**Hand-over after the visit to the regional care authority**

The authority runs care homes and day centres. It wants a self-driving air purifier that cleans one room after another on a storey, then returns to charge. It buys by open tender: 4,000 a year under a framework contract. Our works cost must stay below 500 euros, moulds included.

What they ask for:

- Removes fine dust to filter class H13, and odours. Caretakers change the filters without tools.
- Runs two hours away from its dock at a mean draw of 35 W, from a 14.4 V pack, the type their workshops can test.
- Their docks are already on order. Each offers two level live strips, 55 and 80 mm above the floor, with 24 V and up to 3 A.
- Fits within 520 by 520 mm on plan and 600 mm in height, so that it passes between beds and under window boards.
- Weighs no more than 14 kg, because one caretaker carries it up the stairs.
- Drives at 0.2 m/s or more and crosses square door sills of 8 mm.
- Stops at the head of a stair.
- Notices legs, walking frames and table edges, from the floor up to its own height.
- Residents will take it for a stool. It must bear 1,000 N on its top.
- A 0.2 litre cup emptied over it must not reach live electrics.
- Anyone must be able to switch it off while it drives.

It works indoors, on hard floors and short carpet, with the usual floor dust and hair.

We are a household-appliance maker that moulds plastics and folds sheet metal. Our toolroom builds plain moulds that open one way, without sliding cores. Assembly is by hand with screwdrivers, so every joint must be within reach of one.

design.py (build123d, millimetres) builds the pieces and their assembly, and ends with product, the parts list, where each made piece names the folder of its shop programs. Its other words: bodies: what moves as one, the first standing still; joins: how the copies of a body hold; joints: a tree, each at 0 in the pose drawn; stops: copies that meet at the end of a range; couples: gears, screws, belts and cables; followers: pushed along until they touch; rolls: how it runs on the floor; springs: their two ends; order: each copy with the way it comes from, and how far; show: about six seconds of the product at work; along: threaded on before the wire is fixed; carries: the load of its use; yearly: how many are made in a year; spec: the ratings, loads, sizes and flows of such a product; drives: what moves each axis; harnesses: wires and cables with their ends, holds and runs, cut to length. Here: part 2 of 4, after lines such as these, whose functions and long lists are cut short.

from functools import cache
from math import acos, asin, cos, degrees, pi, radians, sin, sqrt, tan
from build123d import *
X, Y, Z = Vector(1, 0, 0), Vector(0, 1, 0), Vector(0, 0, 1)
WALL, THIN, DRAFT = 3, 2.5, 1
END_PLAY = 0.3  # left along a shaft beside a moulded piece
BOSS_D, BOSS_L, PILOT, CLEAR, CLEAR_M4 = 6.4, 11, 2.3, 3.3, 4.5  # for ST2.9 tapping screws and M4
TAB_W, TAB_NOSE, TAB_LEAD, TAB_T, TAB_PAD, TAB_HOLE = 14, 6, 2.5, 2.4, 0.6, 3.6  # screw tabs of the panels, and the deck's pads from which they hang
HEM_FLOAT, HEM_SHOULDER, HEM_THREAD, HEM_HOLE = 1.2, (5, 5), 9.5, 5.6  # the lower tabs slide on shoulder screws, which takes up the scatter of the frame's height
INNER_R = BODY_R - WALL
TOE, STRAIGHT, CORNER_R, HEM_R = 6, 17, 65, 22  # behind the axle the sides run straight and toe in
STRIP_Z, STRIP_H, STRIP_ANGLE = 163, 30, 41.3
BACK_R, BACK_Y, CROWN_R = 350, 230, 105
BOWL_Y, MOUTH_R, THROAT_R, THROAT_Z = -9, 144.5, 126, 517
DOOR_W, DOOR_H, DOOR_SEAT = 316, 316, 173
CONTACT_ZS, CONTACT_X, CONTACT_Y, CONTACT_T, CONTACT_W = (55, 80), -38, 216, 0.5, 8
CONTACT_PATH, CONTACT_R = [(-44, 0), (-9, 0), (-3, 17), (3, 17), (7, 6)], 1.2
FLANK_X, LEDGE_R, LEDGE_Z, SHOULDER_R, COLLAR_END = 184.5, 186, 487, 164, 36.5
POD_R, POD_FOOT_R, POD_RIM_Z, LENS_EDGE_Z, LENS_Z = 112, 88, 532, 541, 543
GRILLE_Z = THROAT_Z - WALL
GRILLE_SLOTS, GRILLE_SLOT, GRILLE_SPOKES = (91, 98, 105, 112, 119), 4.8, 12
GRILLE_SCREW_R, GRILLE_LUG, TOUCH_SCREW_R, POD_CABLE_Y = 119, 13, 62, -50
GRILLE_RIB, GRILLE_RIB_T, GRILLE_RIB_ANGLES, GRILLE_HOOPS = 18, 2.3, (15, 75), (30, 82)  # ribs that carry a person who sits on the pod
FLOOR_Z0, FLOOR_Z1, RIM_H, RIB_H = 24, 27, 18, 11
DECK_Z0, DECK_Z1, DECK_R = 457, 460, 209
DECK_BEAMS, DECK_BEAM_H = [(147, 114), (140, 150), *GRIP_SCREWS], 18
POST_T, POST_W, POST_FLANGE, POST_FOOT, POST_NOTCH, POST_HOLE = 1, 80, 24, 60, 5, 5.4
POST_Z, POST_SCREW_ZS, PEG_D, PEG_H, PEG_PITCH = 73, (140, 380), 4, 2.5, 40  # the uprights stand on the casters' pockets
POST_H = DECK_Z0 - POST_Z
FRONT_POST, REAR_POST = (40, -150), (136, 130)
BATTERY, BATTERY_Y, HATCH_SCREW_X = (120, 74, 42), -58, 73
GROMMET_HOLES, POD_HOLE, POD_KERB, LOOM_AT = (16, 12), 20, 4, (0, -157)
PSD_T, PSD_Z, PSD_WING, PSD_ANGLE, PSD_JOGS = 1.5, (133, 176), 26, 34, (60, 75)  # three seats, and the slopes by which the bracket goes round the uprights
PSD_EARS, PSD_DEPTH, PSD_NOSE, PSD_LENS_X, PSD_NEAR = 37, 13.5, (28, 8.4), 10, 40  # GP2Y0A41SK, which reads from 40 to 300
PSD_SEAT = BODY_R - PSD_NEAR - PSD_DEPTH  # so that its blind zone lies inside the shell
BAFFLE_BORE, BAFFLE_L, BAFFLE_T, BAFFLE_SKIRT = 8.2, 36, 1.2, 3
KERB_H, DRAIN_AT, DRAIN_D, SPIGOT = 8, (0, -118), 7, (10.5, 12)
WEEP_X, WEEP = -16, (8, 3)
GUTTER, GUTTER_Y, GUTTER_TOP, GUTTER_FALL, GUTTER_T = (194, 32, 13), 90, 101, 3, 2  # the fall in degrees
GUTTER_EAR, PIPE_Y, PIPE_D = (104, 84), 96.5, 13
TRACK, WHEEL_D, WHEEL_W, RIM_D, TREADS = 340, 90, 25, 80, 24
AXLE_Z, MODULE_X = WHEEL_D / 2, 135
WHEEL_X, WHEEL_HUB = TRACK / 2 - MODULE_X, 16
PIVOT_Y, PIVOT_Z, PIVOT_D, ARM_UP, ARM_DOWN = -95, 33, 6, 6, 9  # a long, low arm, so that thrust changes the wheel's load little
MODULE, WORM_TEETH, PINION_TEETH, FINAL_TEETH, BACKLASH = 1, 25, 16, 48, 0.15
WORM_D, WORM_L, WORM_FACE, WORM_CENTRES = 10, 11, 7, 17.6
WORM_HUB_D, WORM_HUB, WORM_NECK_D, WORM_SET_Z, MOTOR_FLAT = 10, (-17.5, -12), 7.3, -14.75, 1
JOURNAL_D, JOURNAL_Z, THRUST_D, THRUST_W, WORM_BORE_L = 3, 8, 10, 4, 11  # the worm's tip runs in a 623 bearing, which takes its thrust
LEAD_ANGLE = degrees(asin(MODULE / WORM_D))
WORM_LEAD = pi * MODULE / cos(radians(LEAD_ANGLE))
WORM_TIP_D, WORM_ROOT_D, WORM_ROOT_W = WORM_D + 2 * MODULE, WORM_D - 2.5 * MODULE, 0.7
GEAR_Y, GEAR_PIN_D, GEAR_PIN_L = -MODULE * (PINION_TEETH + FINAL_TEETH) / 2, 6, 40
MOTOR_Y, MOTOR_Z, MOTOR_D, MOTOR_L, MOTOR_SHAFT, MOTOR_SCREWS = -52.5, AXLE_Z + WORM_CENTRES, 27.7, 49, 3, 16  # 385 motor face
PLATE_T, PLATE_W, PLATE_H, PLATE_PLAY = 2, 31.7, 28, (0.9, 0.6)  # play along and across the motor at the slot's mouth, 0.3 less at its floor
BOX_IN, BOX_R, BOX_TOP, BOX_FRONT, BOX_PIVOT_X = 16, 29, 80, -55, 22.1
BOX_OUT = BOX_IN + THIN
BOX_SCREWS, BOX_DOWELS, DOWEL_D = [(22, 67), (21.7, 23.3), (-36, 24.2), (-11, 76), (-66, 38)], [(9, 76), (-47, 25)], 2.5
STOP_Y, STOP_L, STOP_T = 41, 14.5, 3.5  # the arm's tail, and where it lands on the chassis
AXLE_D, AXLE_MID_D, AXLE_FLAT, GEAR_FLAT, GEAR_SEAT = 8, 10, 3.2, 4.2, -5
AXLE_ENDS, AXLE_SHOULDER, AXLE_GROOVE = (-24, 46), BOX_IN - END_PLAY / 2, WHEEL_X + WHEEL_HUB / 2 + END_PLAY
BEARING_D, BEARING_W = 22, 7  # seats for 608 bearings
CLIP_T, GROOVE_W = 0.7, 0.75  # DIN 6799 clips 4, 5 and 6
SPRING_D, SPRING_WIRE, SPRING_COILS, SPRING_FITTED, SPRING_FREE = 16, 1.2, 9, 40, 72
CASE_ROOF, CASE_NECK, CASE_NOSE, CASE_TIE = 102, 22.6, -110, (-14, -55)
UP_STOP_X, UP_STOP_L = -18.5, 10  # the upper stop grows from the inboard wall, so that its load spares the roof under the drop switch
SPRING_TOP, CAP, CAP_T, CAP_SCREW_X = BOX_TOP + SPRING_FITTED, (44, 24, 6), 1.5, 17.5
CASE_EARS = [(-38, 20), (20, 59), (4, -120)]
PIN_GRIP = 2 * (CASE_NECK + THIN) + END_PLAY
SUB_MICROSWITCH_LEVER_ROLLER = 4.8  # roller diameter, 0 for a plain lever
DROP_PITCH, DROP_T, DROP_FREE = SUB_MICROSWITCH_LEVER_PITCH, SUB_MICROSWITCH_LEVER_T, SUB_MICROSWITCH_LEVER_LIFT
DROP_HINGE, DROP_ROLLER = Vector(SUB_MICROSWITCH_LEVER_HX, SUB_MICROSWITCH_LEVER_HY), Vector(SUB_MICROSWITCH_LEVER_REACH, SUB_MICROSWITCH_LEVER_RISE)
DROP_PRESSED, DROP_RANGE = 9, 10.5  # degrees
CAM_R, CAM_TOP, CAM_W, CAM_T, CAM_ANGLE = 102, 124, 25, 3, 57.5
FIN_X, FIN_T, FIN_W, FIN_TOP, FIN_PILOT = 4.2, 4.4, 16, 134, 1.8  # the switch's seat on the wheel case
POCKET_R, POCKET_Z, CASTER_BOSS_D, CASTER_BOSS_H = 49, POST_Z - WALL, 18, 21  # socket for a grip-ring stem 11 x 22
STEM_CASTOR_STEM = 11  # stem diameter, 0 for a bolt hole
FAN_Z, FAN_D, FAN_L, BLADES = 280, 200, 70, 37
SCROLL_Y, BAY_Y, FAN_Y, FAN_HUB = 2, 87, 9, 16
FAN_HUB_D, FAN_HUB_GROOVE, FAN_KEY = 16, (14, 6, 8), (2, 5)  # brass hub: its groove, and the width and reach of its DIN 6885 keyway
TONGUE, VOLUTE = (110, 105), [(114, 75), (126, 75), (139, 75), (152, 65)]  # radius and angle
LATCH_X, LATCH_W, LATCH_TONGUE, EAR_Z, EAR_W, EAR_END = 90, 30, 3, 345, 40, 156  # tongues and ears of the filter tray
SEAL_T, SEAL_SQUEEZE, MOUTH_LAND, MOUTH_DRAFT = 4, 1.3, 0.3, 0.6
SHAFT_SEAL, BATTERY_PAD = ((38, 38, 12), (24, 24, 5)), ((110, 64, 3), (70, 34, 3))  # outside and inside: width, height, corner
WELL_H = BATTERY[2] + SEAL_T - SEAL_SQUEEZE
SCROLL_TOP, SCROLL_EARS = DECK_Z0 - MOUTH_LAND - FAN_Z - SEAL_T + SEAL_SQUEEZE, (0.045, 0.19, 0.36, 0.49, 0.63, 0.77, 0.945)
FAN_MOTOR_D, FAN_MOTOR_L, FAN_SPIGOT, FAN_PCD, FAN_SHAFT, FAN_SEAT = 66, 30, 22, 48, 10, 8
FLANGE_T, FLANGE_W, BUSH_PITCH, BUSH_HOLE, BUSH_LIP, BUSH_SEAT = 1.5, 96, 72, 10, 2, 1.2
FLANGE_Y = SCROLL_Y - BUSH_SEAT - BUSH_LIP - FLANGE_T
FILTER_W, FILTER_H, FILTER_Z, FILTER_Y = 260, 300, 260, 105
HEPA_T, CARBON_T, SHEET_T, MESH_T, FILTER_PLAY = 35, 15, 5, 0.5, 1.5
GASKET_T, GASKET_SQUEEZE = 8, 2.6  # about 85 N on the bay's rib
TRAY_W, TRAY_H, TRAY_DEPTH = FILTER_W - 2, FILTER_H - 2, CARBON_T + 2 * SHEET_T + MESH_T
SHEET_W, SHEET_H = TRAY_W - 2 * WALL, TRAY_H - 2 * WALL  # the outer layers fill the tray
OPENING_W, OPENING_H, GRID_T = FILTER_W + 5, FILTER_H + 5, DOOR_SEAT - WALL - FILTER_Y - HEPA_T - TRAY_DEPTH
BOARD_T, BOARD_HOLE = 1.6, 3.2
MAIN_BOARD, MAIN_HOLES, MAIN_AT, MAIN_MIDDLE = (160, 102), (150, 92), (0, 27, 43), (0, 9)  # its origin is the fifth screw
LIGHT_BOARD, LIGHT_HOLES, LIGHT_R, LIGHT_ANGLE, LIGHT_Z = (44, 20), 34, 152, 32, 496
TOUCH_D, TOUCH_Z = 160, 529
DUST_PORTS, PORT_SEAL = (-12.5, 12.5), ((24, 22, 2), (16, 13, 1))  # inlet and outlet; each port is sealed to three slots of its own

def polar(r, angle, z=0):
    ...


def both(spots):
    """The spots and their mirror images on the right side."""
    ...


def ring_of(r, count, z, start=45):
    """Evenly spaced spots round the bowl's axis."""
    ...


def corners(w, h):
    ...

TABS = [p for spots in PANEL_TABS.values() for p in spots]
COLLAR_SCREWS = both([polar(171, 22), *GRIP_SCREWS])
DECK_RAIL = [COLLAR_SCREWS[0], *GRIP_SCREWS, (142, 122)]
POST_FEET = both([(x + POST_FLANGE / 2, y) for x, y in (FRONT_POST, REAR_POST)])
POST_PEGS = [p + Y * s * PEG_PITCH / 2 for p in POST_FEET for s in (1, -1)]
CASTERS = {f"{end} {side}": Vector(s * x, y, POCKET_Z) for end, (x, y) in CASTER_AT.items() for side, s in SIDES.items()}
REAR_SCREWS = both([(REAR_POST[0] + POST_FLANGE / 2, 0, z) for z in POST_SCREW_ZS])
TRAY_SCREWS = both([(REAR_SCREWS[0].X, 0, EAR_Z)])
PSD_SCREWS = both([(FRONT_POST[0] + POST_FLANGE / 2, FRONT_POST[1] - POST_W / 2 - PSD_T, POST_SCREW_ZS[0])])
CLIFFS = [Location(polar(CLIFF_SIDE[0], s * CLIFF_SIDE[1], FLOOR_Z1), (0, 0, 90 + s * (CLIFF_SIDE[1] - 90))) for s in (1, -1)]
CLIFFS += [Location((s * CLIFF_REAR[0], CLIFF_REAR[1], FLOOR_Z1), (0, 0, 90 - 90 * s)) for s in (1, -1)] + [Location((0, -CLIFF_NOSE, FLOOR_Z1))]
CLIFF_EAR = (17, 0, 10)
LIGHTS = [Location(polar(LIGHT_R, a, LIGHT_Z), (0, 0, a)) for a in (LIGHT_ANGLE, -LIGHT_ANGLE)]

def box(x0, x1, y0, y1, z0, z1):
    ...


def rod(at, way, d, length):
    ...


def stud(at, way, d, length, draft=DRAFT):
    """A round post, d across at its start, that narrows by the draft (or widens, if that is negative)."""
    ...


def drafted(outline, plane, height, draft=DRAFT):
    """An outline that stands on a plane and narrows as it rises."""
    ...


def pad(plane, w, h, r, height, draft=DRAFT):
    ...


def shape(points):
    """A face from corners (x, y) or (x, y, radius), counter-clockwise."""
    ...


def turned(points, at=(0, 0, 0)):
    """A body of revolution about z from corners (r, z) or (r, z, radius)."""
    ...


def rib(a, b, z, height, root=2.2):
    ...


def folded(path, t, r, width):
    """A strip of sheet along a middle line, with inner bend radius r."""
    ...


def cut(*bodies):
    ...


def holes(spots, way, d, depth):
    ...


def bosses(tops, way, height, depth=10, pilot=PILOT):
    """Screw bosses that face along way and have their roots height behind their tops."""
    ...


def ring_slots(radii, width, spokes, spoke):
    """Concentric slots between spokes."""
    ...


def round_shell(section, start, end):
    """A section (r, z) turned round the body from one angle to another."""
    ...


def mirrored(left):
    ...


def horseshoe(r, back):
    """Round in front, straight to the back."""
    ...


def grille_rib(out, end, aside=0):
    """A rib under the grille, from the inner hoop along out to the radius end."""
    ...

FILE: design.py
def make_outlet_grille():
    root, tip, low, cable = GRILLE_RIB_T / 2, GRILLE_RIB_T / 2 - 0.2, GRILLE_Z - GRILLE_RIB, Vector(0, BOWL_Y + POD_CABLE_Y, GRILLE_Z)
    with BuildPart() as grille:
        with BuildSketch(Plane((0, BOWL_Y, GRILLE_Z))):
            Circle(THROAT_R - 0.5)
            add(ring_slots(GRILLE_SLOTS, GRILLE_SLOT, GRILLE_SPOKES, 3), mode=Mode.SUBTRACT)
            with PolarLocations(GRILLE_SCREW_R - 12, 4, 45):
                Rectangle(35, GRILLE_LUG)
        extrude(amount=WALL)
        add(stud(cable, Z, POD_HOLE + 4, WALL + POD_KERB))  # a kerb keeps liquid from the cable's hole
        cut(stud(cable, Z, POD_HOLE, WALL + POD_KERB))
        holes(ring_of(GRILLE_SCREW_R, 4, GRILLE_Z), Z, CLEAR + 0.3, WALL)  # they move outward as the nylon swells
        holes(ring_of(TOUCH_SCREW_R, 4, GRILLE_Z), Z, CLEAR, WALL)
        add([turned([(r - tip, low), (r + tip, low), (r + root, GRILLE_Z), (r - root, GRILLE_Z)], Y * BOWL_Y) for r in GRILLE_HOOPS])
        for quarter in range(0, 360, 90):  # the spokes' ribs stand on the plenum's piers; a pair under each lug runs out to its screw
            add([grille_rib(polar(1, quarter + a), THROAT_R - 2.7) for a in GRILLE_RIB_ANGLES])
            add([grille_rib(polar(1, quarter + 45), GRILLE_SCREW_R - 4.4, s * (GRILLE_LUG / 2 - 1.3)) for s in (1, -1)])
    return grille.part


def make_touch_pod():
    spigot = POD_R - THIN - 1.2  # a dust lip, clear of the lens by the scatter of both mouldings
    with BuildPart() as pod:
        add(turned([(0, THROAT_Z), (POD_FOOT_R, THROAT_Z), (POD_R - 0.1, POD_RIM_Z - 2), (POD_R, POD_RIM_Z), (spigot, POD_RIM_Z), (spigot - 0.1, POD_RIM_Z + 2),
                    (spigot - 1.6, POD_RIM_Z + 2), (spigot - 1.8, POD_RIM_Z - 1.5), (POD_FOOT_R - 0.6, THROAT_Z + THIN), (0, THROAT_Z + THIN)], Y * BOWL_Y))
        add([stud(p, -Z, BOSS_D, 10, -DRAFT) for p in ring_of(TOUCH_SCREW_R, 4, TOUCH_Z)])
        cut(*[stud(p, -Z, CLEAR + 0.3, TOUCH_Z - THROAT_Z, 0.6) for p in ring_of(TOUCH_SCREW_R, 4, TOUCH_Z)])
        holes([(0, BOWL_Y + POD_CABLE_Y, THROAT_Z)], Z, POD_HOLE + 5, THIN)
    return pod.part


def lens_body(inset):
    r, edge, top = POD_R - inset, LENS_EDGE_Z - inset, LENS_Z - inset
    with BuildPart() as part:
        with BuildSketch(Plane.XZ) as section:
            with BuildLine():
                Polyline((0, top), (0, POD_RIM_Z), (r, POD_RIM_Z), (r - 0.3, edge))
                TangentArc((0, top), (r - 0.3, edge), tangent=(1, 0))
            make_face()
            fillet(section.vertices().sort_by_distance((r, edge, 0))[0], 6 - inset)
        revolve(axis=Axis.Z)
    return part.part.moved(Location(Y * BOWL_Y))


def make_touch_lens():
    with BuildPart() as lens:
        add(lens_body(0))
        cut(lens_body(THIN))
        bosses(ring_of(TOUCH_SCREW_R, 4, TOUCH_Z + BOARD_T), -Z, 10, 9.1, PILOT + 0.15)  # they stand on the touch board
    return lens.part


# Frame

def chassis_plan(inset):
    r = INNER_R - 0.7
    a, rear = polar(r, 90 + TOE), (174, 178.5)
    b = a + polar(60, 180 + TOE)
    side = [(a.X, a.Y), (b.X, b.Y), (201, 98), (FLANK_X - 3.5, 100), (FLANK_X - 3.5, 160), rear]
    with BuildSketch() as plan:
        with BuildLine():
            ThreePointArc((-a.X, a.Y), (0, -r), side[0])
            Polyline(side)
            ThreePointArc(rear, (0, BACK_Y - WALL - 0.7), (-rear[0], rear[1]))
            Polyline([(-x, y) for x, y in side[::-1]])
        make_face()
        if inset:
            offset(amount=-inset, kind=Kind.INTERSECTION)
    return plan.sketch


def chassis_wells(grow):
    """Battery well and caster pockets, open below."""
    w, d = (size + 2.4 + 2 * grow for size in BATTERY[:2])
    return [pad(Plane((0, BATTERY_Y, FLOOR_Z0)), w, d, 4 + grow, WELL_H + grow),
            *[stud((c.X, c.Y, FLOOR_Z0), Z, 2 * (POCKET_R + grow), POCKET_Z - FLOOR_Z0 + grow) for c in CASTERS.values()]]


CASE_SCREWS = both([(MODULE_X + x, y) for x, y in CASE_EARS])
CASE_EAR_Z = FLOOR_Z1 + 10
HATCH_SCREWS, GUTTER_SCREWS = both([(HATCH_SCREW_X, BATTERY_Y)]), both([GUTTER_EAR])
MAIN_SCREWS = [p + MAIN_AT + MAIN_MIDDLE for p in corners(*MAIN_HOLES)] + [Vector(MAIN_AT)]
CHASSIS_RIBS = [((85, -100), (85, 88)), ((85, 172), (85, 214.5)), ((0, 70), (218.5, 70)), ((112, 70), (112, 80)), ((0, 130), (62, 130)), ((0, 182), (85, 182)),
                ((0, -149), (28, -149)), ((128, -149), (167.8, -149)), ((101.2, -193.3), (104.3, -199.3)), ((63, -80), (85, -80)),
                ((14, -149), (14, -97.5)), ((22, -18.5), (22, 182)), ((22, 27), (85, 27))]
WELL_TIE, CHASSIS_GATE = Vector(5, BATTERY_Y + 34.5, FLOOR_Z1 + WELL_H), Vector(0, -8, FLOOR_Z0)


def caster_boss(c):
    """The socket of a caster's stem, with five gussets to the pocket's wall on the side that the upright leaves free."""
    foot, post = c + Z * WALL, min(POST_FEET, key=lambda p: (p - c).length)
    away = 90 if c.X > post.X else -90
    slope = turned([(0, 0), (POCKET_R + 1, 0), (POCKET_R + 0.5, 4), (CASTER_BOSS_D / 2, CASTER_BOSS_H - 1), (0, CASTER_BOSS_H - 1)], foot).rotate(Axis(c, Z), 20)
    gussets = [rib(tuple(c)[:2], tuple(c + polar(POCKET_R + 3, away + a))[:2], foot.Z, CASTER_BOSS_H) & slope for a in range(-90, 91, 45)]
    return [stud(foot, Z, CASTER_BOSS_D, CASTER_BOSS_H), *gussets]


def make_chassis(drilled=True):
    with BuildPart() as chassis:
        add(drafted(chassis_plan(0), Plane.XY.offset(FLOOR_Z0), WALL + RIM_H))
        cut(drafted(chassis_plan(2.3), Plane((0, 0, FLOOR_Z1 + RIM_H), x_dir=-X, z_dir=-Z), RIM_H))
        add(chassis_wells(WALL))
        add([rib((s * a[0], a[1]), (s * b[0], b[1]), FLOOR_Z1, RIB_H) if a[0] else rib((-b[0], b[1]), b, FLOOR_Z1, RIB_H)
             for a, b in CHASSIS_RIBS for s in ((1, -1) if a[0] else (1,))])
        cut(*chassis_wells(0))
        for c in CASTERS.values():
            add(caster_boss(c))
            cut(stud(c, Z, STEM_CASTOR_STEM - 0.3, WALL + CASTER_BOSS_H), stud(c, Z, STEM_CASTOR_STEM + 2, 2.5, 30))  # the lead-in closes the stem's spring ring
        if drilled:
            holes(CASTERS.values(), Z, STEM_CASTOR_STEM, WALL + CASTER_BOSS_H)
        add([stud(p + Z * POST_Z, Z, PEG_D, PEG_H, 5) for p in POST_PEGS])
        with BuildSketch(Plane.XY.offset(FLOOR_Z0)):
            for s in (1, -1):  # wheels and arms
                with Locations((s * (MODULE_X + 11.5), -7.5)):
                    RectangleRounded(77, 80, 2)
                with Locations((s * TRACK / 2, 0)):
                    RectangleRounded(WHEEL_W + 5, WHEEL_D + 5, 2)
                with Locations((s * MODULE_X, PIVOT_Y - 8.5)):
                    RectangleRounded(44, 64, 2, align=(Align.CENTER, Align.MIN))
            with Locations(*[Location((c.position.X, c.position.Y), c.orientation) for c in CLIFFS]):
                RectangleRounded(16, 7, 1)
        extrude(amount=WALL, mode=Mode.SUBTRACT)
        cut(pad(Plane((0, BATTERY_Y, FLOOR_Z0 + WELL_H)), 30, 20, 3, WALL, 0))
        holes([WELL_TIE + X * s * 4 for s in (1, -1)], -Z, 3.5, WALL)  # for the tie of the battery's lead
        low = [Vector(p.X, p.Y, FLOOR_Z0) for p in TABS if p.Z < FLOOR_Z0]
        add(stud(CHASSIS_GATE, -Z, 8, 0.6))  # the sprue is cut off on this pad
        bosses([p + Z * BOSS_L for p in low], Z, BOSS_L - 2, BOSS_L + 1)
        bosses([p + Z * (FLOOR_Z0 + BOSS_L) for p in HATCH_SCREWS], Z, BOSS_L - 2, BOSS_L)
        bosses([p + Z * CASE_EAR_Z for p in CASE_SCREWS], Z, BOSS_L, BOSS_L + 0.3)
        bosses([(c * Location(CLIFF_EAR)).position for c in CLIFFS], Z, 11)
        bosses(MAIN_SCREWS, Z, 17)
        bosses([p + Z * (GUTTER_TOP - THIN) for p in GUTTER_SCREWS], Z, GUTTER_TOP - THIN - POST_Z, 14)
        add(stud((*DRAIN_AT, FLOOR_Z1), Z, *SPIGOT))
        cut(stud((*DRAIN_AT, FLOOR_Z0), Z, DRAIN_D, WALL + SPIGOT[1]), stud((0, PIPE_Y, FLOOR_Z1), -Z, PIPE_D, WALL, 8))
        holes([p + Z * POCKET_Z for p in POST_FEET], Z, CLEAR_M4, WALL)
    return chassis.part


def make_battery_hatch():
    with BuildPart() as hatch:
        with BuildSketch(Plane((0, BATTERY_Y, FLOOR_Z0))):
            RectangleRounded(BATTERY[0] + 12, BATTERY[1] + 12, 8)
            RectangleRounded(2 * HATCH_SCREW_X + 14, 40, 8)
        extrude(amount=-THIN)
        holes([p + Z * FLOOR_Z0 for p in HATCH_SCREWS], -Z, CLEAR, THIN)
    return hatch.part


def gutter_body(inset):
    """The trough, which falls toward its middle, and its pipe, so far inside their skin."""
    (w, d, h), rim = GUTTER, Plane((0, GUTTER_Y, GUTTER_TOP), x_dir=X, z_dir=-Z)
    low, rise = GUTTER_TOP - h + inset, w * tan(radians(GUTTER_FALL))
    vee = Solid.extrude(Plane.XZ * shape([(0, low), (w, low + rise), (w, GUTTER_TOP + 9), (-w, GUTTER_TOP + 9), (-w, low + rise)]), Y * BACK_Y)
    return [pad(rim, w - 2 * inset, d - 2 * inset, 4 - inset, h + 1) & vee, stud((0, PIPE_Y, low + 1), -Z, PIPE_D - 2 * inset, low + 3 - FLOOR_Z0, 0.55)]


def make_gutter():
    with BuildPart() as gutter:
        add(gutter_body(0))
        add([pad(Plane((p.X - 2 * s, p.Y, GUTTER_TOP), x_dir=X, z_dir=-Z), 14, 10, 2, THIN) for p, s in zip(GUTTER_SCREWS, (1, -1))])
        cut(*gutter_body(GUTTER_T))
        holes([p + Z * GUTTER_TOP for p in GUTTER_SCREWS], -Z, CLEAR + 0.3, THIN)
    return gutter.part


POST_TIES, TIE_HOLE, TIE_PITCH = (35, 120, 230, 340), 5, 12  # pairs of holes for cable ties
POST_NUT_ZS, PEG_HOLE = (*POST_SCREW_ZS, EAR_Z), PEG_D + 0.2


def make_upright():
    t, half = POST_T / 2, POST_W / 2
    with BuildPart() as upright:
        with Locations((0, 0, POST_NOTCH)):
            add(folded([(POST_FLANGE, t - half), (t, t - half), (t, half - t), (POST_FLANGE, half - t)], POST_T, POST_T, POST_H - 2 * POST_NOTCH))
        with Locations(Plane.XZ.offset(-POST_FOOT / 2)):
            add(folded([(POST_FLANGE, t), (t, t), (t, POST_H - t), (POST_FLANGE, POST_H - t)], POST_T, POST_T, POST_FOOT))
        holes([(POST_FLANGE / 2, 0, 0)], Z, POST_HOLE, POST_H)  # for M4 clinch nuts
        holes([(POST_FLANGE / 2, -half, z - POST_Z) for z in POST_NUT_ZS], Y, POST_HOLE, POST_W)
        holes([(POST_FLANGE / 2, s * PEG_PITCH / 2, 0) for s in (1, -1)], Z, PEG_HOLE, POST_H)  # pegs of the chassis and the deck clock each foot
        holes([(0, s * TIE_PITCH / 2, z) for z in POST_TIES for s in (1, -1)], X, TIE_HOLE, POST_T)
    return upright.part


PSDS = [Plane(polar(PSD_SEAT, a, STRIP_Z), x_dir=polar(1, a + 90), z_dir=polar(1, a)) for a in (0, PSD_ANGLE, -PSD_ANGLE)]
PSD_BACK, PSD_MIDDLE = FRONT_POST[1] - POST_W / 2 - PSD_T / 2, polar(PSD_SEAT - PSD_T / 2, PSD_ANGLE)
PSD_ROOT, PSD_TIP = (PSD_MIDDLE + polar(s * PSD_WING, 90 + PSD_ANGLE) for s in (-1, 1))
PSD_FLAT = (PSD_WING + (PSD_T / 2 - PSD_SEAT - PSD_BACK) / tan(radians(PSD_JOGS[0])), PSD_ROOT.X - (PSD_ROOT.Y - PSD_BACK) / tan(radians(PSD_JOGS[1])))
PSD_HALF = [(PSD_WING, PSD_T / 2 - PSD_SEAT), *[(x, PSD_BACK) for x in PSD_FLAT], (PSD_ROOT.X, PSD_ROOT.Y), (PSD_TIP.X, PSD_TIP.Y)]
PSD_PATH = [(-x, y) for x, y in PSD_HALF[::-1]] + PSD_HALF
PSD_HOLES = [(seat.origin + seat.x_dir * s * PSD_EARS / 2, seat.z_dir) for seat in PSDS for s in (1, -1)]


def make_psd_bracket():
    with BuildPart() as bracket:
        with Locations((0, 0, PSD_Z[0])):
            add(folded(PSD_PATH, PSD_T, PSD_T, PSD_Z[1] - PSD_Z[0]))
        holes(PSD_SCREWS, Y, CLEAR_M4, PSD_T)
        cut(*[rod(p + way, -way, BOARD_HOLE, PSD_T + 2) for p, way in PSD_HOLES])
    return bracket.part


def make_psd_baffle():
    """A cap on a PSD's nose, whose tube takes the beam up to the window, so that no light comes back from the pane."""
    (w, h), emitter = (size + 0.2 for size in PSD_NOSE), -X * PSD_LENS_X
    with BuildPart() as baffle:
        add(pad(Plane(-Z * BAFFLE_SKIRT), w + 3 * BAFFLE_T, h + 3 * BAFFLE_T, 1.5, BAFFLE_SKIRT + BAFFLE_T))
        add(stud(emitter, Z, BAFFLE_BORE + 2 * BAFFLE_T, BAFFLE_L, 0.6))
        cut(pad(Plane(-Z * BAFFLE_SKIRT), w + 0.2, h, 0, BAFFLE_SKIRT, 0), stud(emitter, Z, BAFFLE_BORE, BAFFLE_L, 0.6))
        cut(pad(Plane(X * (PSD_LENS_X - 1)), 10, 8, 1, BAFFLE_T, 0))  # the receiver's window
    return baffle.part


MOUTH_SEAT = Location((0, BAY_Y, DECK_Z0 - MOUTH_LAND), (MOUTH_DRAFT, 0, 0)) * Pos(Y=-BAY_Y)  # slopes like the scroll's drafted mouth
GROMMETS = [Vector(*LOOM_AT, DECK_Z1), Vector(0, BOWL_Y + POD_CABLE_Y, DECK_Z1)]
LIGHT_SCREWS = [(seat * Location((s * LIGHT_HOLES / 2, 0))).position for seat in LIGHTS for s in (1, -1)]


def make_deck():
    top = GRILLE_Z - WALL
    with BuildPart() as deck:
        with BuildSketch(Plane.XY.offset(DECK_Z0)) as plan:
            add(horseshoe(DECK_R, 42))
            add(horseshoe(FLANK_X - 7, 162))
            fillet(plan.vertices().filter_by(lambda v: v.Y > 1), 5)
        extrude(amount=WALL)
        add(drafted(scroll_mouth(7.5), Plane(MOUTH_SEAT), 2, 0))
        add(drafted(scroll_mouth(THIN), Plane.XY.offset(DECK_Z1), KERB_H))
        cut(drafted(scroll_mouth(0), Plane.XY.offset(DECK_Z0 - 2), WALL + 2 + KERB_H))
        add(turned([(THROAT_R, DECK_Z1), (THROAT_R + 3, DECK_Z1), (THROAT_R + 2.5, top), (THROAT_R + 0.5, top)], Y * BOWL_Y))  # outlet plenum
        add([rib(tuple(polar(THROAT_R + 1.5, a) + Y * BOWL_Y)[:2], tuple(polar(192, a))[:2], DECK_Z1, RIB_H) for a in (48, -48, 82, -82, 118, -118)])
        for p in both(DECK_BEAMS):  # beams from the plenum to the rear uprights and the grips
            add(rib(tuple((p - Y * BOWL_Y).normalized() * (THROAT_R + 1.5) + Y * BOWL_Y)[:2], tuple(p)[:2], DECK_Z1, DECK_BEAM_H, WALL))
        for a, b in zip(both(DECK_RAIL), both(DECK_RAIL[1:])):  # a rail under each grip, from upright to upright
            add(rib(tuple(a)[:2], tuple(b)[:2], DECK_Z1, DECK_BEAM_H - 1, WALL))
        for p in [p for a in GRILLE_RIB_ANGLES for p in ring_of(THROAT_R - 4, 4, DECK_Z1, a)]:  # piers under the grille's ribs
            add(pad(Plane(p, x_dir=(p.X, p.Y - BOWL_Y, 0), z_dir=Z), 11, 3.6, 0, GRILLE_Z - GRILLE_RIB - DECK_Z1, 0.6))
        add([stud(GROMMETS[1], Z, POD_HOLE + 2 * THIN, KERB_H + 4), stud((*DRAIN_AT, DECK_Z0), -Z, *SPIGOT)])
        cut(stud(GROMMETS[1], Z, POD_HOLE, KERB_H + 4, -DRAFT), stud((*DRAIN_AT, DECK_Z1), -Z, DRAIN_D, WALL + SPIGOT[1]))
        high = [Vector(p.X, p.Y, DECK_Z1) for p in TABS if p.Z > DECK_Z1]
        add([stud(p, Z, 11, TAB_PAD, 68) for p in high])  # the tabs ride up their cones
        bosses([p - Z * BOSS_L for p in high], -Z, BOSS_L - 2, BOSS_L + 1)
        bosses([p + Z * (LEDGE_Z - THIN) for p in COLLAR_SCREWS], Z, LEDGE_Z - THIN - DECK_Z1, 12)
        bosses(LIGHT_SCREWS, Z, LIGHT_Z - DECK_Z1, 12)
        bosses(ring_of(GRILLE_SCREW_R, 4, top), Z, top - DECK_Z1, 12)
        for p in ring_of(THROAT_R - 1.7, 4, DECK_Z1):  # webs tie the hood's bosses to the plenum
            add(pad(Plane(p, x_dir=(p.X, p.Y - BOWL_Y, 0), z_dir=Z), 6.8, 2.6, 0, top - DECK_Z1 - 2, 0.6))
        for p in [p + Z * (LEDGE_Z - THIN) for p in COLLAR_SCREWS] + LIGHT_SCREWS + ring_of(GRILLE_SCREW_R, 4, top):  # tall bosses are cored from below
            cut(stud((p.X, p.Y, DECK_Z0 - 1), Z, 4.4, p.Z - DECK_Z0 - 13.5, 0.55))
        cut(*[rod(p, -Z, d, WALL) for p, d in zip(GROMMETS, GROMMET_HOLES)])
        add([stud(p + Z * DECK_Z0, -Z, PEG_D, PEG_H, 5) for p in POST_PEGS])
        holes([p + Z * DECK_Z0 for p in POST_FEET], Z, CLEAR_M4, WALL)
    return deck.part


def make_charging_contact():
    with BuildPart() as contact:
        add(folded(CONTACT_PATH, CONTACT_T, CONTACT_R, CONTACT_W))
        holes([(CONTACT_X, -1, CONTACT_W / 2)], Y, CLEAR, 2)
    return contact.part


# Blower and filters

BLOWER = Plane((0, 0, FAN_Z), x_dir=-X, z_dir=Y)


@cache
def volute():
    """The inside of the scroll at its rim: from the mouth over the tongue, round the widening spiral and back to the mouth."""
    r, angle = TONGUE
    out, nose, turn = polar(1, angle + 90), 9, 100
    way = polar(1, angle + 180 + turn)
    start = out * (r + nose) + Z.cross(way) * nose
    with BuildLine() as line:
        run = Line(start + way * ((SCROLL_TOP + 20 - start.Y) / way.Y), start)
        for radius, sweep in [(nose, -turn)] + VOLUTE:
            run = JernArc(run @ 1, run % 1, radius, sweep)
        Line(run @ 1, run @ 1 + (run % 1) * ((SCROLL_TOP + 20 - (run @ 1).Y) / (run % 1).Y))
    return line.wire()


def scroll_body(grow):
    with BuildSketch() as outline:
        make_face([*volute().edges(), Edge.make_line(volute() @ 1, volute() @ 0)])
        if grow:
            offset(amount=grow, kind=Kind.INTERSECTION)
        mirror(about=Plane.YZ, mode=Mode.REPLACE)
    return drafted(outline.sketch, Plane((0, 0, BAY_Y), x_dir=-X, z_dir=-Z), BAY_Y - SCROLL_Y - THIN + grow)


def scroll_mouth(grow):
    """The scroll's mouth seen from above."""
    a, b = sorted(-e.position_at((SCROLL_TOP - (e @ 0).Y) / ((e @ 1).Y - (e @ 0).Y)).X for e in volute().edges().filter_by(GeomType.LINE))
    y0, y1 = SCROLL_Y + THIN - grow, BAY_Y + grow
    return shape([(a - grow, y0, 2), (b + grow, y0, 2), (b + grow, y1, 2), (a - grow, y1, 2)])


def scroll_ears():
    """Where the scroll is screwed to the bay, and the way out from the wall there."""
    path = volute()
    turn = 1 if (path @ 0).X < 0 else -1
    along = [u if turn > 0 else 1 - u for u in SCROLL_EARS]
    return [(path @ u + (path % u).cross(Z) * 8 * turn, (path % u).cross(Z) * turn) for u in along]


def scroll_top():
    return box(-200, 200, 0, 100, -150, 50).rotate(Axis.X, -MOUTH_DRAFT).moved(Location((0, SCROLL_TOP, BAY_Y)))


def scroll_weep():
    return pad(Plane((-WEEP_X, volute().bounding_box().min.Y - 1, BAY_Y), x_dir=X, z_dir=-Z), WEEP[0], 6, 0, WEEP[1])


FAN_BUSHES = corners(BUSH_PITCH, BUSH_PITCH)
BUSH_END = FLANGE_Y - BUSH_LIP + 0.3

def make_scroll():
    with BuildPart() as scroll:
        add(scroll_body(THIN))
        add([pad(Plane(p - out * 1.5 + Z * BAY_Y, x_dir=out, z_dir=-Z), 13, 10, 2, WALL) for p, out in scroll_ears()])
        cut(scroll_body(0), scroll_top(), scroll_weep())
        holes([p + Z * BAY_Y for p, out in scroll_ears()], -Z, CLEAR, WALL)
        for p in FAN_BUSHES:  # pegs for the motor's rubber bushes
            add([stud(p + Z * SCROLL_Y, -Z, 14, BUSH_SEAT), stud(p + Z * SCROLL_Y, -Z, 7, SCROLL_Y - BUSH_END, 0.6)])
        holes([p + Z * BUSH_END for p in FAN_BUSHES], Z, PILOT, 12)
        add(pad(Plane(Z * SCROLL_Y, x_dir=X, z_dir=-Z), *SHAFT_SEAL[0], BUSH_SEAT + BUSH_LIP - SEAL_T + SEAL_SQUEEZE))
        holes([Z * (SCROLL_Y - 1)], Z, FAN_SHAFT + 4, THIN + 1)
    return scroll.part


def filter_frame(inset, root, height):
    """A wall round the filters' outline that stands on the bay's plate."""
    base = Plane((0, FILTER_Z - FAN_Z, BAY_Y + WALL))
    w, h, swell = FILTER_W - 2 * inset, FILTER_H - 2 * inset, 2 * height * tan(radians(0.55))
    return pad(base, w + 2 * root, h + 2 * root, 1 + root, height, 0.55) - pad(Plane(base.origin + Z * height, x_dir=X, z_dir=-Z), w + swell, h + swell, 1 + swell / 2, height, 0.55)


def make_filter_bay():
    inlet = 0.4 * FAN_D
    with BuildPart() as bay:
        with BuildSketch(Plane.XY.offset(BAY_Y)):
            with Locations((0, SCROLL_TOP)):
                RectangleRounded(344, 352, 10, align=(Align.CENTER, Align.MAX))
            add(ring_slots([inlet - 5.2 - 7.2 * k for k in range(10)], 5, 8, 3), mode=Mode.SUBTRACT)  # inlet guard
        extrude(amount=WALL)
        add(turned([(inlet + 0.3, BAY_Y - 6), (inlet + 2, BAY_Y - 6), (inlet + 2.4, BAY_Y), (inlet, BAY_Y)]))
        add([filter_frame(-FILTER_PLAY, 3.4, DOOR_SEAT - WALL - BAY_Y - WALL), filter_frame(7, 2.4, FILTER_Y - GASKET_T + GASKET_SQUEEZE - BAY_Y - WALL)])
        rim = Vector(0, FILTER_Z - FAN_Z, DOOR_SEAT - WALL)
        cut(*[pad(Plane(rim + p, x_dir=X, z_dir=-Z), LATCH_W + 2, 10, 0, GRID_T + 0.5) for p in both([(LATCH_X, -OPENING_H / 2)])])  # room for the tray's tongues
        bosses([p + Z * (BAY_Y + BOSS_L) for p, out in scroll_ears()], Z, BOSS_L - 2, BOSS_L)
        holes([BLOWER.to_local_coords(p + Y * BAY_Y) for p in REAR_SCREWS], Z, CLEAR_M4, WALL)
    return bay.part


def fan_hub_blank():
    groove, near, far = FAN_HUB_GROOVE
    return turned(shaft_profile([(FAN_HUB_D, 0, near), (groove, near, far), (FAN_HUB_D, far, FAN_HUB)]))


def make_fan_hub():
    """Knurled and moulded into the impeller; the nut clamps it, metal on metal, against the shaft's shoulder."""
    width, reach = FAN_KEY
    with BuildPart() as hub:
        add(fan_hub_blank())
        Hole(FAN_SEAT / 2)
        cut(stud((0, 0, 0), Z, FAN_SEAT + 0.6, 0.5, 45), box(0, reach, -width / 2, width / 2, 0, FAN_HUB))
    return hub.part


def make_impeller():
    r, ring, camber, boss = FAN_D / 2, FAN_L - 8, 13, FAN_HUB_D / 2 + 4
    section = shape([(camber - 1.25, WALL), (camber + 1.25, WALL), (camber + 0.6, FAN_L), (camber - 0.6, FAN_L)])
    band = turned([(0.8 * r, 0), (r - 4.6, 0), (r - 3.6, ring), (r - 2, ring), (r - 2, FAN_L), (0.8 * r + 1, FAN_L)]).rotate(Axis.Z, 90)
    blade = round_shell(section, -35, 85).moved(Location((0.84 * r, camber))) & band
    with BuildPart() as impeller:
        add(turned([(0, 0), (r - 4.6, 0), (r - 4.6 + WALL / ring, WALL), (boss + 0.2, WALL), (boss, FAN_HUB - 2), (0, FAN_HUB - 2)]))
        add([rib(tuple(polar(boss - 1, a))[:2], tuple(polar(70, a))[:2], WALL, 6, 2) for a in range(0, 360, 60)])
        with PolarLocations(0, BLADES, 2):
            add(blade)
        add(turned([(r - 3.6, ring), (r, ring), (r - 0.2, FAN_L), (r - 3.4, FAN_L)]))
        cut(fan_hub_blank(), rod((0, 0, 0), Z, FAN_HUB_D, 1))
    return impeller.part


FAN_SCREWS = [polar(FAN_PCD / 2, a) for a in range(0, 360, 90)]


def make_fan_flange():
    with BuildPart() as flange:
        with BuildSketch():
            RectangleRounded(FLANGE_W, FLANGE_W, 12)
            Circle(FAN_SPIGOT / 2 + 0.15, mode=Mode.SUBTRACT)
        extrude(amount=FLANGE_T)
        holes(FAN_BUSHES, Z, BUSH_HOLE, FLANGE_T)
        holes(FAN_SCREWS, Z, CLEAR_M4, FLANGE_T)
    return flange.part


def make_prefilter_grid():
    """A tray round the carbon and the fleeces. Its skirt bears on the HEPA filter's frame, so that no soft layer passes on the gasket's force;
    two tongues hook behind the back panel, and thumb screws draw its two ears onto the uprights."""
    rim, bar, cells = 9, 4, (3, 4)
    pitch = [(size - 2 * rim + bar) / n for size, n in zip((TRAY_W, TRAY_H), cells)]
    inward, outward = (Plane(Z * GRID_T, x_dir=X, z_dir=Z * s) for s in (-1, 1))
    with BuildPart() as grid:
        add([pad(inward, TRAY_W, TRAY_H, 4, GRID_T + TRAY_DEPTH, 0.55), pad(outward, TRAY_W, TRAY_H, 4, WALL)])
        add(pad(Plane((0, EAR_Z - FILTER_Z, GRID_T)), 2 * EAR_END, EAR_W, 4, WALL))
        for p in both([(LATCH_X, -OPENING_H / 2 - LATCH_TONGUE + 4, GRID_T)]):
            add(pad(Plane(p, x_dir=X, z_dir=-Z), LATCH_W, 8, 1, WALL, 10))
        cut(pad(inward.offset(GRID_T), SHEET_W, SHEET_H, 1.5, TRAY_DEPTH, -0.55), pad(inward.offset(-WALL), SHEET_W, SHEET_H, 1.5, GRID_T + WALL - THIN))
        with BuildSketch():
            with GridLocations(*pitch, *cells):
                RectangleRounded(pitch[0] - bar, pitch[1] - bar, 2)
        extrude(amount=THIN, mode=Mode.SUBTRACT)
        add(pad(Plane((0, pitch[1], THIN)), 40, 2, 0, 18))  # finger tab
        holes([(p.X, EAR_Z - FILTER_Z, GRID_T) for p in TRAY_SCREWS], Z, 5, WALL)
    return grid.part


FILTER_SEAL = ((FILTER_W - 2, FILTER_H - 2, 3), (FILTER_W - 20, FILTER_H - 20, 2))


def foam_frame(outer, inner, thickness=SEAL_T):
    with BuildPart() as frame:
        with BuildSketch():
            RectangleRounded(*outer)
            RectangleRounded(*inner, mode=Mode.SUBTRACT)
        extrude(amount=thickness)
    return frame.part


def make_filter_seal():
    return foam_frame(*FILTER_SEAL, GASKET_T)


def make_shaft_seal():
    """Keeps unfiltered air from the hole that the fan's shaft passes."""
    return foam_frame(*SHAFT_SEAL)


def make_battery_pad():
    return foam_frame(*BATTERY_PAD)


def make_port_seal():
    return foam_frame(*PORT_SEAL)


def make_outlet_seal():
    with BuildPart() as seal:
        with BuildSketch():
            add(scroll_mouth(7))
            add(scroll_mouth(0), mode=Mode.SUBTRACT)
        extrude(amount=SEAL_T)
    return seal.part


# Wheel modules

def swung(y, z, angle):
    """A point of the arm when its wheel has risen by that angle."""
    return Vector(0, y - PIVOT_Y, z - PIVOT_Z).rotate(Axis.X, angle) + (0, PIVOT_Y, PIVOT_Z)


CAM_OUT = Y.rotate(Axis.X, CAM_ANGLE)
DROP_SEAT = (Plane(CAM_OUT * (CAM_R + SUB_MICROSWITCH_LEVER_ROLLER / 2) + (0, PIVOT_Y, PIVOT_Z), x_dir=X.cross(CAM_OUT), z_dir=X).location
             * Location(-DROP_HINGE - DROP_ROLLER.rotate(Axis.Z, DROP_FREE - DROP_PRESSED)))


def drop_cam():
    """Its back is an arc round the pivot; its flat top is the ramp down which the drop switch's roller runs."""
    with BuildSketch() as outline:
        with Locations((BOX_FRONT, CAM_TOP)):
            Rectangle(CAM_W, CAM_TOP - BOX_TOP + 2, align=(Align.MIN, Align.MAX))
        with Locations((PIVOT_Y, PIVOT_Z)):
            Circle(CAM_R, mode=Mode.INTERSECT)
    return drafted(outline.sketch, Plane.YZ, CAM_T)


def gearbox_outline(inset):
    r, top, nose = BOX_R - inset, BOX_TOP - inset, 7 - inset
    shoulder = (r - 3.5, AXLE_Z + sqrt(r * r - (r - 3.5) ** 2))
    front = MOTOR_Y + PLATE_T + 2 if inset else BOX_FRONT
    end = PIVOT_Y + 6.5 * bool(inset)
    with BuildSketch() as outline:
        with BuildLine():
            ThreePointArc((0, AXLE_Z - r), (r, AXLE_Z), shoulder)
            Polyline(shoulder, (shoulder[0], top - 10 + inset / 2), (9 - inset / 3, top), (front, top), (front, PIVOT_Z + nose), (end, PIVOT_Z + nose))
            if inset:
                Line((end, PIVOT_Z + nose), low := (end, PIVOT_Z - nose - 0.6))
            else:
                ThreePointArc((end, PIVOT_Z + nose), (end - nose, PIVOT_Z), low := (end, PIVOT_Z - nose))
            Polyline(low, (-36, 20 + inset), (0, AXLE_Z - r))
        make_face()
    return outline.sketch


def gearbox_rooms():
    """What the core forms in a gearbox half: gear room, motor seat, bearing seat."""
    motor, slot = Vector(0, MOTOR_Y, MOTOR_Z), (PLATE_T + PLATE_PLAY[0], PLATE_H + PLATE_PLAY[1])
    return [drafted(gearbox_outline(THIN), Plane.YZ, BOX_IN), stud((0, 0, AXLE_Z), X, BEARING_D + 0.1, BOX_IN + BEARING_W),
            pad(Plane(motor + Y * PLATE_T / 2, x_dir=Y, z_dir=X), *slot, 0, BOX_IN, 0.55),
            pad(Plane(motor + Y * PLATE_T / 2, x_dir=Y, z_dir=X), slot[0] + 1, slot[1] + 1, 0, 0.6, 45),
            pad(Plane((0, BOX_FRONT + THIN + 3, PIVOT_Z + 8.5), x_dir=Y, z_dir=X), 6, 9.4, 0, BOX_IN),
            rod(motor, -Y, MOTOR_D + 0.2, 3), rod(motor, Y, MOTOR_SCREWS + 7, 6), rod(Z * (BOX_TOP - 3), Z, 8, 5)]


THRUST_AT = Vector(0, GEAR_Y + JOURNAL_Z, MOTOR_Z)


def thrust_saddle():
    """The post in which each half holds the worm's bearing; its lower rear corner is cut back for the final gear."""
    corners = [(-1.9, -3.7), (1.6, -3.7), (6.3, 1.4), (6.3, 7.2), (-1.9, 7.2)]
    return drafted(shape(corners), Plane(THRUST_AT, x_dir=Y, z_dir=X), BOX_IN, -0.6)


def saddle_core():
    return pad(Plane(THRUST_AT + (BOX_OUT, 2.1, 2.4), x_dir=Y, z_dir=-X), 3.8, 5.4, 1, BOX_OUT - THRUST_D / 2 - 2)


@cache
def gearbox_half():
    tail = swung(STOP_Y, FLOOR_Z1 + STOP_T / 2, ARM_DOWN) - Y * (STOP_L - STOP_T) / 2
    with BuildPart() as half:
        add(drafted(gearbox_outline(0), Plane.YZ, BOX_OUT))
        add([stud((0, y, z), X, 7.6, BOX_OUT) for y, z in BOX_SCREWS])
        add([stud((BOX_IN, 0, AXLE_Z), X, BEARING_D + 2 * THIN + 0.3, BEARING_W + THIN), stud((BOX_IN, GEAR_Y, AXLE_Z), X, GEAR_PIN_D + 5, GEAR_PIN_L / 2 + 1.5 - BOX_IN),
             stud((BOX_IN, PIVOT_Y, PIVOT_Z), X, PIVOT_D + 5, BOX_PIVOT_X - BOX_IN)])
        add(stud(Z * (BOX_TOP - 1), Z, SPRING_D - 2 * SPRING_WIRE - 0.2, 5, 15))
        add(pad(Plane(tail, x_dir=Y, z_dir=X), STOP_L, STOP_T, 1.7, 9))  # lower stop
        add(drop_cam())
        cut(*gearbox_rooms(), box(-20, 0, -100, 100, 0, 150))
        add([stud((BOX_IN, y, z), -X, 7, BOX_IN, 0.6) for y, z in BOX_SCREWS] + [stud((BOX_IN, GEAR_Y, AXLE_Z), -X, GEAR_PIN_D + 4, 0.8)])
        add([stud((BOX_IN, y, z), -X, DOWEL_D + 3.5, BOX_IN, 0.6) for y, z in BOX_DOWELS])
        add([thrust_saddle(), pad(Plane(THRUST_AT + (BOX_IN, 2.1, 11), x_dir=Y, z_dir=-X), 2.3, 10, 0, BOX_IN, 0.6)])
        cut(saddle_core(), rod(THRUST_AT - Y * 0.05, Y, THRUST_D + 0.05, THRUST_W + 0.1), rod(THRUST_AT - Y * 3, Y, THRUST_D - 2.2, 11))
        holes([(0, 0, AXLE_Z)], X, BEARING_D - 5, 30)
        holes([(0, GEAR_Y, AXLE_Z)], X, GEAR_PIN_D, GEAR_PIN_L / 2 + 0.05)
        holes([(0, PIVOT_Y, PIVOT_Z)], X, PIVOT_D + 0.15, 30)
        cut(stud((BOX_PIVOT_X - 5, PIVOT_Y, PIVOT_Z), -X, PIVOT_D + 0.15, BOX_PIVOT_X, -DRAFT))  # only the outer end of the bore bears
        cut(stud((BOX_IN, 0, AXLE_Z), X, BEARING_D + 1, 0.6, 45), stud((BOX_IN - 0.8, GEAR_Y, AXLE_Z), X, GEAR_PIN_D + 0.8, 0.5, 45))  # lead-ins
        cut(stud((BOX_PIVOT_X, PIVOT_Y, PIVOT_Z), -X, PIVOT_D + 1.4, 0.8, 45))
    return half.part


def make_gearbox_base(bored=True):
    with BuildPart() as base:
        add(gearbox_half())
        cut(*[stud((0, y, z), X, PILOT + 0.25, BOX_IN, 0.55) for y, z in BOX_SCREWS])
        add([stud((0, y, z), -X, DOWEL_D, 2.5, 3) for y, z in BOX_DOWELS])
        if bored:
            holes([(BOX_IN, 0, AXLE_Z)], X, BEARING_D, BEARING_W)
    return base.part


def make_gearbox_lid(bored=True):
    with BuildPart() as lid:
        mirror(gearbox_half(), about=Plane.YZ)
        cut(*[stud((0, y, z), -X, CLEAR + 0.3, BOX_OUT, 0.55) for y, z in BOX_SCREWS])
        cut(*[stud((0, y, z), -X, DOWEL_D + 0.1, 8) for y, z in BOX_DOWELS])
        if bored:
            holes([(-BOX_IN, 0, AXLE_Z)], -X, BEARING_D, BEARING_W)
    return lid.part


def case_body(grow):
    """Wheel well and spring tower."""
    with BuildSketch() as plan:
        add(shape([(-29, 50, 5), (-29, -25, 8), (-CASE_NECK, -35, 8), (-CASE_NECK, CASE_NOSE, 10), (CASE_NECK, CASE_NOSE, 10), (CASE_NECK, -49, 5), (52, -49, 3), (52, 50, 3)]))
        if grow:
            offset(amount=grow)
    return [drafted(plan.sketch, Plane.XY.offset(FLOOR_Z1), CASE_ROOF - FLOOR_Z1 + grow),
            stud(Z * (CASE_ROOF - 1), Z, SPRING_D + 10 + 2 * grow, SPRING_TOP - THIN - CASE_ROOF + 1 + grow)]


DROP_SCREWS = [(DROP_SEAT * Pos(s * DROP_PITCH / 2, 0, FIN_X)).position for s in (1, -1)]
CAP_SCREWS = both([X * CAP_SCREW_X])


def switch_fin():
    """Its seat is square to the pivot; the draft is all on its back and edges."""
    root = Plane((FIN_X, DROP_SEAT.position.Y, CASE_ROOF + THIN))
    return pad(root, 2 * FIN_T, FIN_W, 1, FIN_TOP - CASE_ROOF - THIN) & box(FIN_X, FIN_X + 10, -50, 0, CASE_ROOF, FIN_TOP)


@cache
def make_left_wheel_case(drilled=True):
    stop = swung(-28, BOX_TOP - 0.2, ARM_UP)
    with BuildPart() as case:
        add(case_body(THIN))
        add([pad(Plane((x, y, CASE_EAR_Z)), 17.4, 17.4, 1, THIN) for x, y in CASE_EARS])
        cut(*case_body(0))
        holes([(x, y, CASE_EAR_Z) for x, y in CASE_EARS], Z, CLEAR, THIN)
        holes([Z * SPRING_TOP], -Z, SPRING_D + 1.5, THIN)  # the spring drops in from above, and this bore centres it
        bosses([p + Z * SPRING_TOP for p in CAP_SCREWS], Z, SPRING_TOP - CASE_ROOF - 1, 14)
        add(pad(Plane((UP_STOP_X, stop.Y - 0.9, CASE_ROOF), x_dir=X, z_dir=-Z), UP_STOP_L, 2.3, 0, CASE_ROOF - stop.Z))  # upper stop
        add(switch_fin())
        cut(pad(Plane((0, -41, CASE_ROOF)), 2 * FIN_X, 46, 1, THIN, 0), pad(Plane((0, -91.5, CASE_ROOF)), 24, 33, 4, THIN, 0))  # for the cam and the motor lead
        holes([Vector(*CASE_TIE, CASE_ROOF) + X * s * 4 for s in (1, -1)], Z, 3.5, THIN)  # for a cable tie
        if drilled:
            holes([(-30, PIVOT_Y, PIVOT_Z)], X, PIVOT_D, 60)
            holes(DROP_SCREWS, X, FIN_PILOT, FIN_T)  # in one jig with the pivot's bores
    return case.part


def make_right_wheel_case(drilled=True):
    return mirrored(make_left_wheel_case(drilled))


def make_spring_cap():
    with BuildPart() as cap:
        with BuildSketch():
            RectangleRounded(*CAP)
        extrude(amount=CAP_T)
        holes(CAP_SCREWS, Z, CLEAR, CAP_T)
    return cap.part


def make_motor_plate():
    with BuildPart() as plate:
        with BuildSketch():
            RectangleRounded(PLATE_W, PLATE_H, 1)
            Circle(5.1, mode=Mode.SUBTRACT)
            with GridLocations(MOTOR_SCREWS, 0, 2, 1):
                Circle(1.35, mode=Mode.SUBTRACT)
        extrude(amount=PLATE_T)
    return plate.part


def gear_outline(teeth, helix=0, turn=0):
    """Involute teeth of 20 degrees; the first lies at turn."""
    slant = cos(radians(helix))
    pitch, pressure = MODULE * teeth / 2 / slant, tan(radians(20)) / slant
    base, tip, root = pitch / sqrt(1 + pressure ** 2), pitch + MODULE, pitch - 1.25 * MODULE

    def unwound(r):
        a = acos(min(base / r, 1))
        return tan(a) - a

    def flank(r, k, side):
        a = radians(turn) + 2 * pi * k / teeth + side * (pi / 2 / teeth - BACKLASH / 4 / pitch + unwound(pitch) - unwound(r))
        return r * cos(a), r * sin(a)

    low, edges = max(base, root), []
    for k in range(teeth):
        for side in (-1, 1):
            edges.append(Edge.make_three_point_arc(*[flank(r, k, side) for r in (low, pitch, tip)]))
            if low > root:
                edges.append(Edge.make_line(flank(root, k, side), flank(low, k, side)))
        edges += [Edge.make_line(flank(tip, k, -1), flank(tip, k, 1)), Edge.make_line(flank(root, k, 1), flank(root, k + 1, -1))]
    return Face(Wire(edges))


PINION_Z = (7, 15)
WORM_WHEEL_R = MODULE * (WORM_TEETH / 2 / cos(radians(LEAD_ANGLE)) + 1)


def make_compound_gear(hobbed=True):
    face, neck, (start, end) = WORM_FACE / 2, MODULE * (PINION_TEETH / 2 + 1) + 0.1, PINION_Z
    twist = degrees(WORM_FACE * tan(radians(LEAD_ANGLE)) / (WORM_WHEEL_R - MODULE))
    with BuildPart() as gear:
        if hobbed:
            add(Solid.make_loft([gear_outline(WORM_TEETH, LEAD_ANGLE, s * twist / 2).outer_wire().moved(Location(Z * s * face)) for s in (-1, 1)], True))
        else:
            Cylinder(WORM_WHEEL_R, WORM_FACE)
        add([stud(Z * face, Z, 2 * neck + 0.2, start - face), Solid.extrude(gear_outline(PINION_TEETH, turn=180 / PINION_TEETH).moved(Location(Z * start)), Z * (end - start))])
        add(stud(-Z * face, -Z, GEAR_PIN_D + 3.8, end - face))
        cut(turned([(4.9, -face), (8.8, -face), (8.7, 1), (7, 1.5), (6.9, start - 2), (5.1, start - 2)]))
        if hobbed:
            holes([-Z * end], Z, GEAR_PIN_D + 0.1, 2 * end)
        else:
            cut(*[stud(Z * s * end, -Z * s, GEAR_PIN_D - 0.2, end, 0.6) for s in (1, -1)])
    return gear.part


def d_socket(d, flat, middle):
    """A moulded bore for a shaft with a flat. The flat bears over its whole length; the round part opens toward both ends."""
    r, straight, reach = d / 2 + 0.025, 2.5, 20
    mouth = r + (reach - straight) * tan(radians(0.55))
    bore = turned([(0, -reach), (mouth, -reach), (r, -straight), (r, straight), (mouth, reach), (0, reach)], Z * middle)
    return bore - box(flat + 0.03, d, -d, d, middle - reach, middle + reach)


def make_final_gear():
    start, end, rim = PINION_Z[0] + 0.5, PINION_Z[1], MODULE * (FINAL_TEETH / 2 - 4)
    with BuildPart() as gear:
        add(Solid.extrude(gear_outline(FINAL_TEETH).moved(Location(Z * start)), Z * (end - start)))
        cut(turned([(7.8, start), (rim, start), (rim - 0.1, start + THIN), (7.9, start + THIN)]), turned([(7.9, end - THIN), (rim - 0.1, end - THIN), (rim, end), (7.8, end)]))
        add([stud(Z * start, -Z, 15.6, start - GEAR_SEAT - 0.05), stud(Z * end, Z, 12.4, BOX_IN - end - END_PLAY)])
        cut(d_socket(AXLE_MID_D, GEAR_FLAT, (start + end) / 2))
    return gear.part


WORM_GROOVE = JOURNAL_Z + THRUST_W
WORM_TIP = [(5, WORM_L / 2, JOURNAL_Z), (JOURNAL_D, JOURNAL_Z, WORM_GROOVE), (2.3, WORM_GROOVE, WORM_GROOVE + 0.65), (JOURNAL_D, WORM_GROOVE + 0.65, WORM_GROOVE + 2.5)]


def make_worm():
    low, high = WORM_ROOT_D / 2, WORM_TIP_D / 2 + 0.3
    wide = WORM_ROOT_W / 2 + (high - low) * tan(radians(20))
    with BuildPart() as groove:
        with BuildLine():
            Helix(WORM_LEAD, WORM_LEAD, WORM_D / 2)
        with BuildSketch(Plane.XZ):
            Polygon((low, -WORM_ROOT_W / 2), (high, -wide), (high, wide), (low, WORM_ROOT_W / 2), align=None)
        sweep(is_frenet=True)
    with BuildPart() as worm:
        Cylinder(WORM_TIP_D / 2, WORM_L, rotation=(0, 0, 40))
        for k in range(-4, 4):
            cut(groove.part.moved(Location(Z * k * WORM_LEAD)))
        add([rod(Z * WORM_HUB[0], Z, WORM_HUB_D, WORM_HUB[1] - WORM_HUB[0]), rod(Z * WORM_HUB[1], Z, WORM_NECK_D, -WORM_L / 2 - WORM_HUB[1])])
        add(turned([(0, WORM_L / 2), (WORM_TIP[0][0] / 2, WORM_L / 2), *shaft_profile(WORM_TIP)[3:]]))  # collar, journal and the groove of a DIN 6799 clip
        holes([Z * WORM_HUB[0]], Z, MOTOR_SHAFT, WORM_BORE_L)
        cut(stud(Z * WORM_HUB[0], Z, MOTOR_SHAFT + 0.8, 0.5, 45), stud(Z * (WORM_HUB[0] + WORM_BORE_L), Z, MOTOR_SHAFT - 0.2, 0.8, 59))
        holes([Z * WORM_SET_Z - X * 0.5], -X, 3, WORM_HUB_D)
    return worm.part


def shaft_profile(steps, ease=0.4):
    """Corners (r, z) of a turned pin from its steps (d, from, to), with both ends chamfered."""
    points = [(d / 2, z) for d, *ends in steps for z in ends]
    (r0, z0), (r1, z1) = points[0], points[-1]
    return [(0, z0), (r0 - ease, z0), (r0, z0 + ease), *points[1:-1], (r1, z1 - ease), (r1 - ease, z1), (0, z1)]


def clevis_steps(hole, grip):
    """A headed pin for a reamed hole, with the groove of its DIN 6799 clip."""
    return [(1.5 * hole, -2, 0), (hole - 0.05, 0, grip), (hole - 1, grip, grip + GROOVE_W), (hole - 0.05, grip + GROOVE_W, grip + 3)]


AXLE_STEPS = [(AXLE_D, AXLE_ENDS[0], -AXLE_SHOULDER), (AXLE_MID_D, -AXLE_SHOULDER, AXLE_SHOULDER), (AXLE_D, AXLE_SHOULDER, AXLE_GROOVE),
              (6, AXLE_GROOVE, AXLE_GROOVE + GROOVE_W), (AXLE_D, AXLE_GROOVE + GROOVE_W, AXLE_ENDS[1])]
AXLE_FLATS = [(GEAR_FLAT, GEAR_SEAT, AXLE_SHOULDER), (AXLE_FLAT, WHEEL_X - WHEEL_HUB / 2, AXLE_ENDS[1])]
PIVOT_STEPS = clevis_steps(PIVOT_D, PIN_GRIP)


def make_axle():
    with BuildPart() as axle:
        add(turned(shaft_profile(AXLE_STEPS)))
        cut(*[box(flat, 10, -10, 10, z0, z1) for flat, z0, z1 in AXLE_FLATS])
    return axle.part


def make_pivot_pin():
    with BuildPart() as pin:
        add(turned(shaft_profile(PIVOT_STEPS)))
    return pin.part


def make_wheel_hub():
    r, w, hub, web = RIM_D / 2, WHEEL_W / 2, WHEEL_HUB / 2, THIN / 2
    upper = [(r, w), (r - 2.2, w), (r - 2.5, web), (7, web), (6.8, hub), (0, hub)]
    with BuildPart() as wheel:
        add(turned([(x, -z) for x, z in upper[::-1]] + [(r + 0.4, 0)] + upper))
        for a in range(0, 360, 45):
            add([pad(Plane(polar(22.4, a), x_dir=polar(1, a), z_dir=Z * s), 32, 1.8, 0, hub - 1) for s in (1, -1)])
        cut(d_socket(AXLE_D, AXLE_FLAT, 0))
    return wheel.part


def make_tyre():
    r, rim, w = WHEEL_D / 2, RIM_D / 2, WHEEL_W / 2
    with BuildPart() as tyre:
        add(turned([(rim, -w), (r - 0.3, -w, 1), (r, 0), (r - 0.3, w, 1), (rim, w), (rim + 0.4, 0)]))
        angles = [(360 * (k + 0.5 + s / 4) / TREADS, s) for k in range(TREADS) for s in (1, -1)]
        cut(*[pad(Plane(polar(r, a, s * w), x_dir=polar(1, a), z_dir=-Z * s), 4, 4, 0, w - 1.5) for a, s in angles])
    return tyre.part


def make_spring():
    with BuildPart() as spring:
        with BuildSketch():
            Circle(SPRING_D / 2)
            Circle(SPRING_D / 2 - SPRING_WIRE, mode=Mode.SUBTRACT)
        extrude(amount=SPRING_FITTED)
    return spring.part


# Standard parts

def make_screw(d, length, head_d, head_h, point):
    with BuildPart() as screw:
        add(turned([(0, -length), (d / 2 - min(point, 0.4 * d), -length), (d / 2, point - length), (d / 2, 0), (head_d / 2, 0),
                    (head_d / 2, head_h / 2), (0.3 * head_d, head_h), (0, head_h)]))
        with BuildSketch(Plane.XY.offset(head_h)):
            Rectangle(head_d / 2, d / 4)
            Rectangle(d / 4, head_d / 2)
        extrude(amount=-head_h / 2, mode=Mode.SUBTRACT)
    return screw.part


def make_hem_screw():
    """Its shoulder is drawn tight against the chassis; its head only keeps the tab on."""
    d, length = HEM_SHOULDER
    with BuildPart() as screw:
        with Locations(Z * length):
            add(make_screw(2.9, length + HEM_THREAD, d + 3, 2.4, 2.3))
        add(rod((0, 0, 0), Z, d, length))
    return screw.part


def make_set_screw():
    with BuildPart() as screw:
        add(turned(shaft_profile([(3, -4, 0)], 0.35)))
        with BuildSketch():
            RegularPolygon(0.75, 6, major_radius=False)
        extrude(amount=-1.5, mode=Mode.SUBTRACT)
    return screw.part


def make_ring(bore, *steps):
    """Washers, bearing rings, bushes and grommets from their steps (d, from, to)."""
    with BuildPart() as ring:
        add(turned([(bore / 2, steps[0][1]), *[(d / 2, z) for d, *ends in steps for z in ends], (bore / 2, steps[-1][2])]))
    return ring.part


def make_grommet(bore, hole):
    return make_ring(bore, (1.25 * hole, -WALL - 2.5, -WALL), (hole, -WALL, 0), (1.25 * hole, 0, 2.5))
